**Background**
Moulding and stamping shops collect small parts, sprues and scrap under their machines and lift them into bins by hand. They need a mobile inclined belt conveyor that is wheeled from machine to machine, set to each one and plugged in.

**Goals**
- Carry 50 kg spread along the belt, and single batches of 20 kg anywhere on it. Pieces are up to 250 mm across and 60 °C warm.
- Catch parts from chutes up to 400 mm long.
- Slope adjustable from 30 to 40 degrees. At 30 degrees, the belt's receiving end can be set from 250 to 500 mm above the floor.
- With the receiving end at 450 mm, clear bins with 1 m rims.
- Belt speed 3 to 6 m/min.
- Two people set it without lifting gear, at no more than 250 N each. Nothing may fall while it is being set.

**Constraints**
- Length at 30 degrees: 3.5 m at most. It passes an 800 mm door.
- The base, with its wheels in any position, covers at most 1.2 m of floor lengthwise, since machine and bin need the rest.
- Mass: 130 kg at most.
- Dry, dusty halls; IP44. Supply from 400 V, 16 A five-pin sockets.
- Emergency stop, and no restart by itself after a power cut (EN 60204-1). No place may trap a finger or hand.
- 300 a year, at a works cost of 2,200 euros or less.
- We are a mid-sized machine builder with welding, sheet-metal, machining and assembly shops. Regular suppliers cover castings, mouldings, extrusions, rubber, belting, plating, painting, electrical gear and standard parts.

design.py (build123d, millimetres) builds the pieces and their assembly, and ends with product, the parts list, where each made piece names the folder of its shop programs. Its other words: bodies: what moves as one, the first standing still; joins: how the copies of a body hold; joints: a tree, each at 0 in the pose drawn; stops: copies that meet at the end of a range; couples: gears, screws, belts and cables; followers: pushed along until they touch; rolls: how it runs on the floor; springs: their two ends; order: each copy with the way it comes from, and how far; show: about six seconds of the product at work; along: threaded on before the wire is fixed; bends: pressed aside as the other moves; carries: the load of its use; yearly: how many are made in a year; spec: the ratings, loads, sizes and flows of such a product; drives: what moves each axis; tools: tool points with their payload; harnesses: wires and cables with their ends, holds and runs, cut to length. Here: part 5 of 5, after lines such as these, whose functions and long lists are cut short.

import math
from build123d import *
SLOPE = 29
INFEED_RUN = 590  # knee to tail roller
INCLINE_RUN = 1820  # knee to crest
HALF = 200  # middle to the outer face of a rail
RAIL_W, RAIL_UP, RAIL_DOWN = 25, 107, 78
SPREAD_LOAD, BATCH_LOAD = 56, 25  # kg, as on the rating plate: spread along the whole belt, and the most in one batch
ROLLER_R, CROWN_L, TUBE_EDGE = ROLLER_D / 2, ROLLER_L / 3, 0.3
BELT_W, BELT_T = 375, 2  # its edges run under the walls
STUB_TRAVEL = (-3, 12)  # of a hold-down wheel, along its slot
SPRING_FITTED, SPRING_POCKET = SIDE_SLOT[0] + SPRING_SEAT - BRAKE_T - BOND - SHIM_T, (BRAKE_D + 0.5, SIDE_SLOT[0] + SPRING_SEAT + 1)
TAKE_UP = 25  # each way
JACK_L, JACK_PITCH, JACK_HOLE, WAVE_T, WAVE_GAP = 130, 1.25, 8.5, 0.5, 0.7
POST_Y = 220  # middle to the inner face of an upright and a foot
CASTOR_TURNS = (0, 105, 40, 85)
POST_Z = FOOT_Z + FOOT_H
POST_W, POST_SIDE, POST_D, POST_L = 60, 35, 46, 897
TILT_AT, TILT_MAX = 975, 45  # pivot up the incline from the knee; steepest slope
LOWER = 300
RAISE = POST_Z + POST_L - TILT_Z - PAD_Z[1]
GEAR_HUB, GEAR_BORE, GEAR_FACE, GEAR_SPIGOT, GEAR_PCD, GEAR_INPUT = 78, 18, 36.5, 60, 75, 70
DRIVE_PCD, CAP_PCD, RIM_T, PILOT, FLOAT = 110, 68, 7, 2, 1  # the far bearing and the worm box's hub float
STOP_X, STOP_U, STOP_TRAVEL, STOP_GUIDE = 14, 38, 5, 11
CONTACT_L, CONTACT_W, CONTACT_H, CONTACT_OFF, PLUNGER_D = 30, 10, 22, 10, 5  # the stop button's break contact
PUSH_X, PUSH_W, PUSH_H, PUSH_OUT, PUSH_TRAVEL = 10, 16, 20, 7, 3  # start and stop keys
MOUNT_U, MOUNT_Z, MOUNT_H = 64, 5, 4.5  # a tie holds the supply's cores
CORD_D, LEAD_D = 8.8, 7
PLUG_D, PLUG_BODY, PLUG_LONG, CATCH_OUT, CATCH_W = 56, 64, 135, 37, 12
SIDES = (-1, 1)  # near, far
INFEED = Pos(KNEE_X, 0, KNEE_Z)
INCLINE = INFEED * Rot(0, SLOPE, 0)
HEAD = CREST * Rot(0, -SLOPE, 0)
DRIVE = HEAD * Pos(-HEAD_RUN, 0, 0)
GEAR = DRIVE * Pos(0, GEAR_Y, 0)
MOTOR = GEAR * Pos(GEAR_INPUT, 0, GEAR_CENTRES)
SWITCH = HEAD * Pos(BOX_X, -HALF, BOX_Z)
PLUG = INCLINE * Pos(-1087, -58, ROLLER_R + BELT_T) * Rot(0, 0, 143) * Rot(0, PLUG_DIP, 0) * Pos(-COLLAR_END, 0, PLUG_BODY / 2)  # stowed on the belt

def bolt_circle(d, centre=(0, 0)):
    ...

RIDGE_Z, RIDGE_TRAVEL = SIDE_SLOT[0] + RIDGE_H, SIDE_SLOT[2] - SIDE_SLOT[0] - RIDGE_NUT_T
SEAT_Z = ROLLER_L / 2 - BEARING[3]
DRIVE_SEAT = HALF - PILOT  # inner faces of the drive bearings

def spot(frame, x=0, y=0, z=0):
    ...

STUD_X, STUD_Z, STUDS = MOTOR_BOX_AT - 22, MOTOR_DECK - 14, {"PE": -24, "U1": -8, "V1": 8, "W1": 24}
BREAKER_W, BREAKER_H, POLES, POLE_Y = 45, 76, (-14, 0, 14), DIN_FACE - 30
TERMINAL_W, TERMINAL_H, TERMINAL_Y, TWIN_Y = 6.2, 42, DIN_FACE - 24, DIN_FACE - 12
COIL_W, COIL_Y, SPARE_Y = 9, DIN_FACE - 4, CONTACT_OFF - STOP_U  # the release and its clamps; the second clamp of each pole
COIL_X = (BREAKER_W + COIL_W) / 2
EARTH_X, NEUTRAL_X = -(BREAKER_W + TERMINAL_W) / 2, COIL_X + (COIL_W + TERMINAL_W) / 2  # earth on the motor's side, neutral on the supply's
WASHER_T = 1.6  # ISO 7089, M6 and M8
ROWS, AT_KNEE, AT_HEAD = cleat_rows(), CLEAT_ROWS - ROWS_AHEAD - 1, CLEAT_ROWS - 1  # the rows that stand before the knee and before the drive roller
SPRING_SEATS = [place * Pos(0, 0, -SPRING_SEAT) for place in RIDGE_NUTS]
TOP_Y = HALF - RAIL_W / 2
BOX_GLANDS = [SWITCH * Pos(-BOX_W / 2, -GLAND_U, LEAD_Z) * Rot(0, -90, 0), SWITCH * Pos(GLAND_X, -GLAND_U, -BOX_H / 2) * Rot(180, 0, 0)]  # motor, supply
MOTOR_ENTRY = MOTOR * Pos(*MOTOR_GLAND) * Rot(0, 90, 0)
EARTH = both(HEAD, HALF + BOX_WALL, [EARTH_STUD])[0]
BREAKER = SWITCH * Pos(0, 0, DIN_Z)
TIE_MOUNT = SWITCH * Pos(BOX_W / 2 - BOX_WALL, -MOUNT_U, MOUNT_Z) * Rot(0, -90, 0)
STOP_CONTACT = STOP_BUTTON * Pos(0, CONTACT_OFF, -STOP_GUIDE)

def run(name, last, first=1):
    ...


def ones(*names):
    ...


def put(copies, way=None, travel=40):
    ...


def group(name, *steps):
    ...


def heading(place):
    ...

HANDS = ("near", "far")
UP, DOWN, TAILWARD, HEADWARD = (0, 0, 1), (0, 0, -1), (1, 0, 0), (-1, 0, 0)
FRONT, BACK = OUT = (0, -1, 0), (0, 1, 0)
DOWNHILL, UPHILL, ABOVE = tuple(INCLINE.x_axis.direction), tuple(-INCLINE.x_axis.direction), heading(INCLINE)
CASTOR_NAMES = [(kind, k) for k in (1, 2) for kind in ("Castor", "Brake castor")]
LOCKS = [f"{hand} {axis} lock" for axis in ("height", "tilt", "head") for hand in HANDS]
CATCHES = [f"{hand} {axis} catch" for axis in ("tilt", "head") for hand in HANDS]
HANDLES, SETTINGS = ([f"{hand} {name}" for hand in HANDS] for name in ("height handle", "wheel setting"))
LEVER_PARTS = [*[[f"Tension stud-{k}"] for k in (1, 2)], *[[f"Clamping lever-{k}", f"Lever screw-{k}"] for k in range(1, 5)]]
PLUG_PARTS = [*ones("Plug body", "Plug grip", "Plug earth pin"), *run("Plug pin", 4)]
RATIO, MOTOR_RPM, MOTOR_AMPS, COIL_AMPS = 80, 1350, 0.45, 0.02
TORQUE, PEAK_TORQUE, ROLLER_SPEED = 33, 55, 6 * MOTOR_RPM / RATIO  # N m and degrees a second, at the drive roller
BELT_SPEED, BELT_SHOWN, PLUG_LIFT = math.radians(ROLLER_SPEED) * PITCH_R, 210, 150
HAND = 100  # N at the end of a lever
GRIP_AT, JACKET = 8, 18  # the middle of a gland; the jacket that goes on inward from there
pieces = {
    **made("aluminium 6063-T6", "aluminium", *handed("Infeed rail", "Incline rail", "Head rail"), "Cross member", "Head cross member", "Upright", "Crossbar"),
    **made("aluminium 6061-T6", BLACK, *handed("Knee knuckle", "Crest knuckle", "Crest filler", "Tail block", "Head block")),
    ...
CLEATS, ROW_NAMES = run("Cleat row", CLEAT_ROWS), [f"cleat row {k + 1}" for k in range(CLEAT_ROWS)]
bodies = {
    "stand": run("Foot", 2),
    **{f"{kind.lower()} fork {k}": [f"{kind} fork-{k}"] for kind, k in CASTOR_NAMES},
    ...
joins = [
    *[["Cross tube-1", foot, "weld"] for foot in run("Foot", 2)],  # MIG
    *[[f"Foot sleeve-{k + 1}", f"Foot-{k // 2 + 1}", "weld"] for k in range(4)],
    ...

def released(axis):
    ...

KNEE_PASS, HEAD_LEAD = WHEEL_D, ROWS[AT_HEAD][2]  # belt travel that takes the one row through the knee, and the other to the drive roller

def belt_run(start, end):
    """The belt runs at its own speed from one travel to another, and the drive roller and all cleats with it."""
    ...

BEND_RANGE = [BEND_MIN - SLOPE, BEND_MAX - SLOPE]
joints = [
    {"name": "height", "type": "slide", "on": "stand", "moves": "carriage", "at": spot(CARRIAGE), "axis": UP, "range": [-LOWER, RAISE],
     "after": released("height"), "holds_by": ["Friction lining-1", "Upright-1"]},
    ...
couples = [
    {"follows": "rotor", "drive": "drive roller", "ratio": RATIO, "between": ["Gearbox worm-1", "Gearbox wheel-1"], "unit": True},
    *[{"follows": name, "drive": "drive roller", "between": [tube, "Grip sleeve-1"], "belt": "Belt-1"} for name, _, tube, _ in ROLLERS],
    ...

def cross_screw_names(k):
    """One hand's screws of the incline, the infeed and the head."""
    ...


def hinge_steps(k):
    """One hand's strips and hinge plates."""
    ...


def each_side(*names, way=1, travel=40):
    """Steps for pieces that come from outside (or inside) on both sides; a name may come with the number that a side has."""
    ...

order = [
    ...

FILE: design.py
    group("conveyor", put("@incline"), put("@knee roller", BACK, 420), put("@crest roller", BACK, 420), put("@infeed", FRONT, 420), put("@head", FRONT, 420),
          *hinge_steps(1),
          put("Take-up slider-1", BACK, 420), put("@tail roller", BACK, 420), put("@drive roller", BACK, 540),
          put("Take-up slider-2", BACK), put("@far incline side", BACK), put("@far infeed side", BACK), put("@far head side", BACK),
          put([screw for screws in cross_screw_names(2) for screw in screws], BACK, 50), *hinge_steps(2),
          put("@return wheels", DOWN, 120), *each_side("Return screw"),
          put("@near cheek", BACK), put("@far cheek", FRONT), *each_side("Stub screw", way=-1), put("Cheek screw-3", BACK), put("Cheek screw-4", FRONT),
          *[put([f"Drive bearing inner-{k}", f"Drive bearing outer-{k}"], OUT[k - 1], 130) for k in (1, 2)],
          put("Drive circlip-1", FRONT, 130), put("Bearing cap-1", BACK), put(run("Flange bolt", 8, 5), BACK),
          put("@near carriage side", FRONT), put("@far carriage side", BACK), *each_side("Pivot washer", "Pivot screw"), put("@brake 5", FRONT), put("@brake 6", BACK),
          *[put(LEVER_PARTS[k + 1], OUT[k - 1]) for k in (1, 2)], put("Crossbar-1", DOWN, 80), *each_side(("Crossbar screw", 4)),
          # with the conveyor in two slings and the clamps slack, each upright is slid up over its gas spring by hand
          *[put([f"Gas spring tube-{k}", f"Gas spring rod-{k}"], OUT[k - 1]) for k in (1, 2)], *[put(f"@{hand} upright", DOWN, POST_L + 10) for hand in HANDS],
          put(run("Upright cap", 2), UP), put(run("Cap screw", 4), UP)),
    put("@conveyor", UP), put(run("Upright washer", 4), DOWN), put(run("Upright screw", 4), DOWN, 70),
    put("Key-1", TAILWARD), put("@gearmotor", FRONT, 130),
    *[{"put": [f"Flange bolt-{k}"], "path": [[0, -17, 0], [0, 0, math.copysign(90, z)]]} for k, (_, z) in enumerate(bolt_circle(DRIVE_PCD), 1)],
    put("Shaft washer-1", FRONT), put("Shaft screw-1", FRONT),
    # The open belt is drawn into the grooves from the head's end, by a tape or by the old belt, and laced there.
    # To change it, the take-up is slackened and the two head fillers come off; the frame stays whole, on its stand.
    {"put": ["Belt-1", *CLEATS], "in_place": "threaded"},
    put(run("Head filler", 2), HEADWARD, 70), *each_side(("Head filler screw", 2), way=-1),
    put(ones("Switch case", "Breaker", "Undervoltage release", "Earth terminal", "Neutral terminal", "Stop button", "Stop contact", "Stop key", "Start key"), FRONT),
    put(run("Box washer", 2), FRONT, 110), put(run("Box screw", 2), FRONT, 110), put("Tie mount-1", FRONT, 60),
    put("Earth sleeve-1", FRONT, 110), put("Earth washer-1", FRONT, 110), put("Earth screw-1", FRONT, 120), put("Motor gland-1", HEADWARD, 12), put("Supply gland-1", DOWN),
    put("Rating plate-1", FRONT), put(PLUG_PARTS, ABOVE, 100),
    put(ones("Switch lid", "Switch flap"), FRONT), put(run("Lid screw", 4), FRONT), put("Terminal lid-1", DOWN), put(run("Terminal screw", 4), DOWN),
    put("@tail cover", TAILWARD, 140), put(run("Cover screw", 2), TAILWARD), put(run("Jack washer", 2), DOWN), put(run("Jack nut", 2), DOWN), put(run("Jack screw", 2), TAILWARD, JACK_L + 5),
    put(run("Under pan", 2), DOWN), put([*run("Pan screw", 8), "Lap screw-1"], DOWN),
    group("tray wall", put("Tray wall-1"), put("Clear guard-1", FRONT), put(run("Guard screw", 2), BACK), put(run("Guard washer", 2), FRONT), put(run("Guard nut", 2), FRONT)),
    put("@tray wall", UP, 150), put([*run("Tray screw", 2), "Spare screw-1"], UP), put(run("Flap screw", 2), FRONT), put(run("Flap nut", 2), BACK),
]


def gland_hold(copy, place):
    return {"by": copy, "at": spot(place, z=GRIP_AT), "along": heading(place)}


def jacket_end(place):
    return {"by": "strip", "at": spot(place, z=GRIP_AT - JACKET), "along": [-v for v in heading(place)], "body": "head"}


def clamp_end(copy, x, y, z, **more):
    return {"on": copy, "by": "ferrule", "at": spot(BREAKER, x, y, z), "out": UP if z > 0 else DOWN, **more}


def stud_end(copy, y, **more):
    return {"on": copy, "by": "ring M4", "at": spot(MOTOR, STUD_X, y, STUD_Z), "out": TAILWARD, "row": DOWN, **more}


def contact_end(s):
    return {"on": "Stop contact-1", "by": "ferrule", "at": spot(STOP_CONTACT, s * CONTACT_L / 2, 0, -CONTACT_H / 2), "out": (s, 0, 0)}


def stop_wire(name, net, colour, length, start, end):
    return {"name": name, "after": "Earth screw-1", "ends": {"from": start, "to": end}, "runs": [["from", length, "to"]], "wires": [[net, "from.1", "to.1", f"1 mm2 {colour}", COIL_AMPS]]}


def way(frame, *points):
    return [spot(frame, *point) for point in points]


PHASE_COLOURS = ("brown", "black", "grey")
POLE_ROW = {"row": TAILWARD, "pitch": POLES[2]}
# unplugged, the cord is stowed over the head and down the belt
CORD_WAY = [
    *way(SWITCH, (34, -60, -135), (62, -67, -148), (84, -72, -125), (76, -80, -70), (72, -80, -20), (72, -72, 25), (76, -56, 58), (82, -22, 86), (100, 20, 92), (150, 68, 70)),
    *way(HEAD, (-140, -100, 78)),
    *way(INCLINE, (-1818, -96, 78), (-1760, -114, 82), (-1650, -145, 100), (-1550, -193, 114), (-1460, -209, 96), (-1350, -209, 40), (-1240, -207, 46), (-1150, -206, 94),
         (-1090, -188, 116), (-1030, -130, 96), (-965, -89, 68), (-888, -96, 49), (-813, -120, 48), (-640, -140, 48), (-478, -132, 66), (-354, -114, 49), (-209, -52, 48),
         (-129, 27, 48)),
    *way(INFEED, (-10, 96, 70), (70, 140, 56), (180, 130, 50), (270, 40, 48), (255, -70, 48), (135, -125, 56)),
    *way(INCLINE, (-100, -132, 52), (-300, -142, 48), (-478, -154, 66), (-700, -164, 48), (-880, -156, 60), (-957, -138, 70), (-1022, -130, 62), (-1085, -114, 49),
         (-1150, -85, 47), (-1186, -38, 47), (-1183, 14, 47), (-1174, 60, 48), (-1178, 108, 52), (-1200, 148, 66), (-1238, 158, 82), (-1272, 130, 88),
         (-1270, 86, 82), (-1240, 54, 74), (-1205, 30, 66)),
]

# Supply: 400 V, three phases, from a 16 A socket through the plug and a 5 x 1.5 cord to the motor protection switch.
# Its start key closes it, and its stop key trips it. The earth goes on to a stud in the head's rail.
# Stop circuit: 230 V, 0.02 A, from L1 through the stop button's break contact and the undervoltage release to neutral.
# The button, a broken wire or a loss of supply trips all three poles, and the motor stays off until the start key is pressed again.
# Motor: 0.45 A, direct on line from the switch through a 4 x 1 lead, with its earth.
harnesses = [
    {"name": "Motor lead", "after": "Motor gland-1",
     "ends": {"load": clamp_end("Breaker-1", 0, POLE_Y, -BREAKER_H / 2, **POLE_ROW), "earth": clamp_end("Earth terminal-1", EARTH_X, TERMINAL_Y, -TERMINAL_H / 2),
              "box": jacket_end(BOX_GLANDS[0]), "motor": jacket_end(MOTOR_ENTRY), "case": stud_end("Motor case-1", STUDS["PE"]),
              "studs": stud_end("Terminal board-1", STUDS["V1"], pins={name: spot(MOTOR, STUD_X, STUDS[name], STUD_Z) for name in ("U1", "V1", "W1")})},
     "holds": {"box gland": gland_hold("Motor gland-1", BOX_GLANDS[0]), "motor gland": gland_hold("Motor gland-2", MOTOR_ENTRY)},
     "runs": [["box", JACKET, "box gland", 130, "motor gland", JACKET, "motor"],
              ["box", 53, "load"], ["box", 50, "earth"], ["motor", 44, "studs"], ["motor", 65, "case"]],
     "wires": [*[wire for k, (net, colour) in enumerate(zip("UVW", PHASE_COLOURS), 1)
                 for wire in ([net, f"load.{k}", f"box.{k}", f"1 mm2 {colour}", MOTOR_AMPS], [net, f"motor.{k}", f"studs.{net}1", f"1 mm2 {colour}", MOTOR_AMPS])],
               ["PE", "earth.1", "box.4", "1 mm2 green-yellow"], ["PE", "motor.4", "case.1", "1 mm2 green-yellow"]],
     "cables": [{"kind": "4x1 black cable", "d": LEAD_D, "from": "box", "to": "motor",
                 "cores": [*[[net, str(k), str(k), colour, MOTOR_AMPS] for k, (net, colour) in enumerate(zip("UVW", PHASE_COLOURS), 1)], ["PE", "4", "4", "green-yellow", 0]]}]},
    {"name": "Supply cord", "after": "Plug body-1",
     "ends": {"line": clamp_end("Breaker-1", 0, POLE_Y, BREAKER_H / 2, **POLE_ROW), "earth": clamp_end("Earth terminal-1", EARTH_X, TERMINAL_Y, TERMINAL_H / 2),
              "neutral": clamp_end("Neutral terminal-1", NEUTRAL_X, TERMINAL_Y, -TERMINAL_H / 2), "box": jacket_end(BOX_GLANDS[1]),
              # the plug has screw terminals, a cord clamp and a gland
              "plug": {"on": "Plug body-1", "drawn": "Plug grip-1", "by": "mould", "at": spot(PLUG, PLUG_LONG), "out": list(PLUG.x_axis.direction)}},
     "holds": {"gland": gland_hold("Supply gland-1", BOX_GLANDS[1]), "tie": {"tie": "Tie mount-1", "at": spot(TIE_MOUNT, z=MOUNT_H + 3.8), "along": UP}},
     "runs": [["box", JACKET, "gland", 5140, *CORD_WAY, "plug"], ["box", 55, "neutral"],
              ["box", 81, "tie", 98, *way(BREAKER, (34, -59, 40), (18, -50, 58)), "line"],
              ["tie", 149, *way(BREAKER, (34, -70, 36), (5, -68, 54), (-24, -52, 56)), "earth"]],  # the earth has most slack
     "wires": [*[[f"L{k}", f"box.{k}", f"line.{k}", f"1.5 mm2 {colour}", MOTOR_AMPS] for k, colour in enumerate(PHASE_COLOURS, 1)],
               ["N", "box.4", "neutral.1", "1.5 mm2 blue"], ["PE", "box.5", "earth.1", "1.5 mm2 green-yellow"]],
     "cables": [{"kind": "5x1.5 white cable", "d": CORD_D, "from": "plug", "to": "box",
                 "cores": [*[[f"L{k}", str(k), str(k), colour, MOTOR_AMPS] for k, colour in enumerate(PHASE_COLOURS, 1)],
                           ["N", "4", "4", "blue", 0], ["PE", "5", "5", "green-yellow", 0]]}]},
    {"name": "Earth link", "after": "Earth screw-1",
     "ends": {"earth": clamp_end("Earth terminal-1", EARTH_X, TWIN_Y, TERMINAL_H / 2),
              "frame": {"on": "Earth screw-1", "by": "ring M6", "at": spot(EARTH, z=WASHER_T), "out": HEADWARD, "row": FRONT}},
     "runs": [["earth", 49, "frame"]],
     "wires": [["PE", "earth.1", "frame.1", "1.5 mm2 green-yellow"]]},
    stop_wire("Stop feed", "L1", "brown", 15, clamp_end("Breaker-1", POLES[0], SPARE_Y, BREAKER_H / 2), contact_end(-1)),
    stop_wire("Stop link", "STOP", "red", 43, contact_end(1), clamp_end("Undervoltage release-1", COIL_X, COIL_Y, BREAKER_H / 2)),
    stop_wire("Stop return", "N", "blue", 49, clamp_end("Undervoltage release-1", COIL_X, COIL_Y, -BREAKER_H / 2), clamp_end("Neutral terminal-1", NEUTRAL_X, TWIN_Y, -TERMINAL_H / 2)),
]

product = {
    "name": "Mobile Z-shaped cleated belt conveyor",
    "yearly": 300,
    "pieces": pieces,
    "bodies": bodies,
    "joins": joins,
    "joints": joints,
    "couples": couples,

    # as a lever is unscrewed, the release spring backs its nut out of the serration until the lever lies on its washer again
    "followers": [{"joint": catch, "between": [f"Clamping lever-{k}", f"Clamp washer-{k}"], "toward": -1} for k, catch in enumerate(CATCHES, 1)],
    "bends": [["Tail skirt-1", CLEATS[AT_KNEE - 1]]],  # a cleat lifts the skirt
    "springs": [{"copy": f"Release spring-{k}", "from": [catch, spot(place)], "to": ["incline", spot(place, z=SPRING_FITTED)]} for k, (catch, place) in enumerate(zip(CATCHES, SPRING_SEATS), 1)],
    "stops": [
        {"joint": "height", "at": -LOWER, "between": ["Slide pad near-1", "Stop screw-1"]},
        {"joint": "height", "at": RAISE, "between": ["Gas spring tube-1", "Upright cap-1"]},
        *[{"joint": "tilt", "at": slope - SLOPE, "between": ["Clamping lever-1", "Tilt plate near-1"]} for slope in (0, TILT_MAX)],
        *[{"joint": "infeed angle", "at": angle, "between": ["Knee plate-1", "Knee bolt-1"]} for angle in BEND_RANGE],
        *[{"joint": "head angle", "at": angle, "between": ["Crest plate near-1", "Clamping lever-3"]} for angle in BEND_RANGE],
        *[{"joint": catch, "at": at, "between": [f"Ridge nut-{k + 1}", f"Incline rail {HANDS[k % 2]}-1"]} for k, catch in enumerate(CATCHES) for at in (-RIDGE_TRAVEL, 0)],
        *[{"joint": setting, "at": at, "between": [f"Wheel stub-{k}", f"Knee plate-{k}"]} for k, setting in enumerate(SETTINGS, 1) for at in STUB_TRAVEL],
        *[{"joint": "take-up", "at": s * TAKE_UP, "between": ["Take-up slider-1", "Tail block near-1"]} for s in SIDES],
    ],
    # 16.9 rpm at the roller: 4.3 m/min of belt; the worm holds the load at rest
    "drives": [{"joint": "drive roller", "by": ["Motor case-1", "Motor shaft-1"], "rated": TORQUE, "peak": PEAK_TORQUE, "speed": ROLLER_SPEED, "brake": False}],
    "tools": [{"on": "Belt-1", "at": spot(INCLINE, -INCLINE_RUN / 2, 0, ROLLER_R + BELT_T), "payload_kg": SPREAD_LOAD}],
    "carries": [{"on": beds, "newtons": math.ceil(9.81 * kg)} for beds, kg in ((run("Incline bed", 2), SPREAD_LOAD), (["Infeed bed-1"], BATCH_LOAD), (["Head bed-1"], BATCH_LOAD))],
    "order": order,
    "harnesses": harnesses,
    "rolls": {"along": HEADWARD, "wheels": [[f"{kind.lower()} wheel {k}", f"{kind} tyre-{k}"] for kind, k in CASTOR_NAMES]},
    "show": [
        {"move": {f"{kind.lower()} fork {k}": -turn for (kind, k), turn in zip(CASTOR_NAMES, CASTOR_TURNS)}, "seconds": 0.3},
        {"move": {"roll": 200}, "seconds": 0.5},
        {"move": {**released("height"), **released("tilt")}, "seconds": 0.3},
        {"move": {"height": 100, "tilt": 10}, "seconds": 0.6},
        {"move": {"height": -120, "tilt": -14}, "seconds": 1},
        {"move": {"height": 0, "tilt": 0}, "seconds": 0.6},
        {"move": {**dict.fromkeys([*released("height"), *released("tilt")], 0), "plug": PLUG_LIFT, "switch flap": 70}, "seconds": 0.3},
        {"move": {"start key": PUSH_TRAVEL}, "seconds": 0.1},
        belt_run(0, KNEE_PASS), belt_run(KNEE_PASS, HEAD_LEAD), belt_run(HEAD_LEAD, BELT_SHOWN),
        {"move": {"stop button": STOP_TRAVEL, "start key": 0, "switch flap": 0}, "seconds": 0.3},
    ],
    "spec": {
        "size": [3140, 650, 1460], "grams": 100000, "volts": 400, "watts": 120, "ip": 44,
        "mates": [
            ["Incline rail near-1", "slot I8", spot(INCLINE, -INCLINE_RUN / 4, -HALF), FRONT],
            ["Infeed rail far-1", "slot B8", spot(INFEED, INFEED_RUN / 2, TOP_Y, RAIL_UP), UP],
            ["Upright-2", "slot I8", [0, POST_Y, POST_Z + 150], FRONT],
            ["Drive flange-1", "worm box 040 drive"],
            ["Drive shaft-1", "keyed shaft 18", spot(GEAR, y=GEAR_HUB / 2), FRONT],
            ["Drive stub-1", "shaft seat 6004", spot(DRIVE, y=DRIVE_SEAT), BACK],
            ["Roller cap-1", "housing seat 6202"],
            ["Bend axle-1", "shaft seat 6202", spot(INFEED, y=SEAT_Z), BACK],
            ["Gearbox case-1", "IEC 63 B14 input"],
        ],
        "loads": [{"joint": "drive roller", "newton_metres": TORQUE}, *[{"joint": lock, "newtons": HAND} for lock in LOCKS]],
        "work": [{"drive": "drive roller", "by": "motor", "out": "tail roller", "travel": 360, "newtons": 23000, "rated": 1000 * TORQUE}],
    },
}
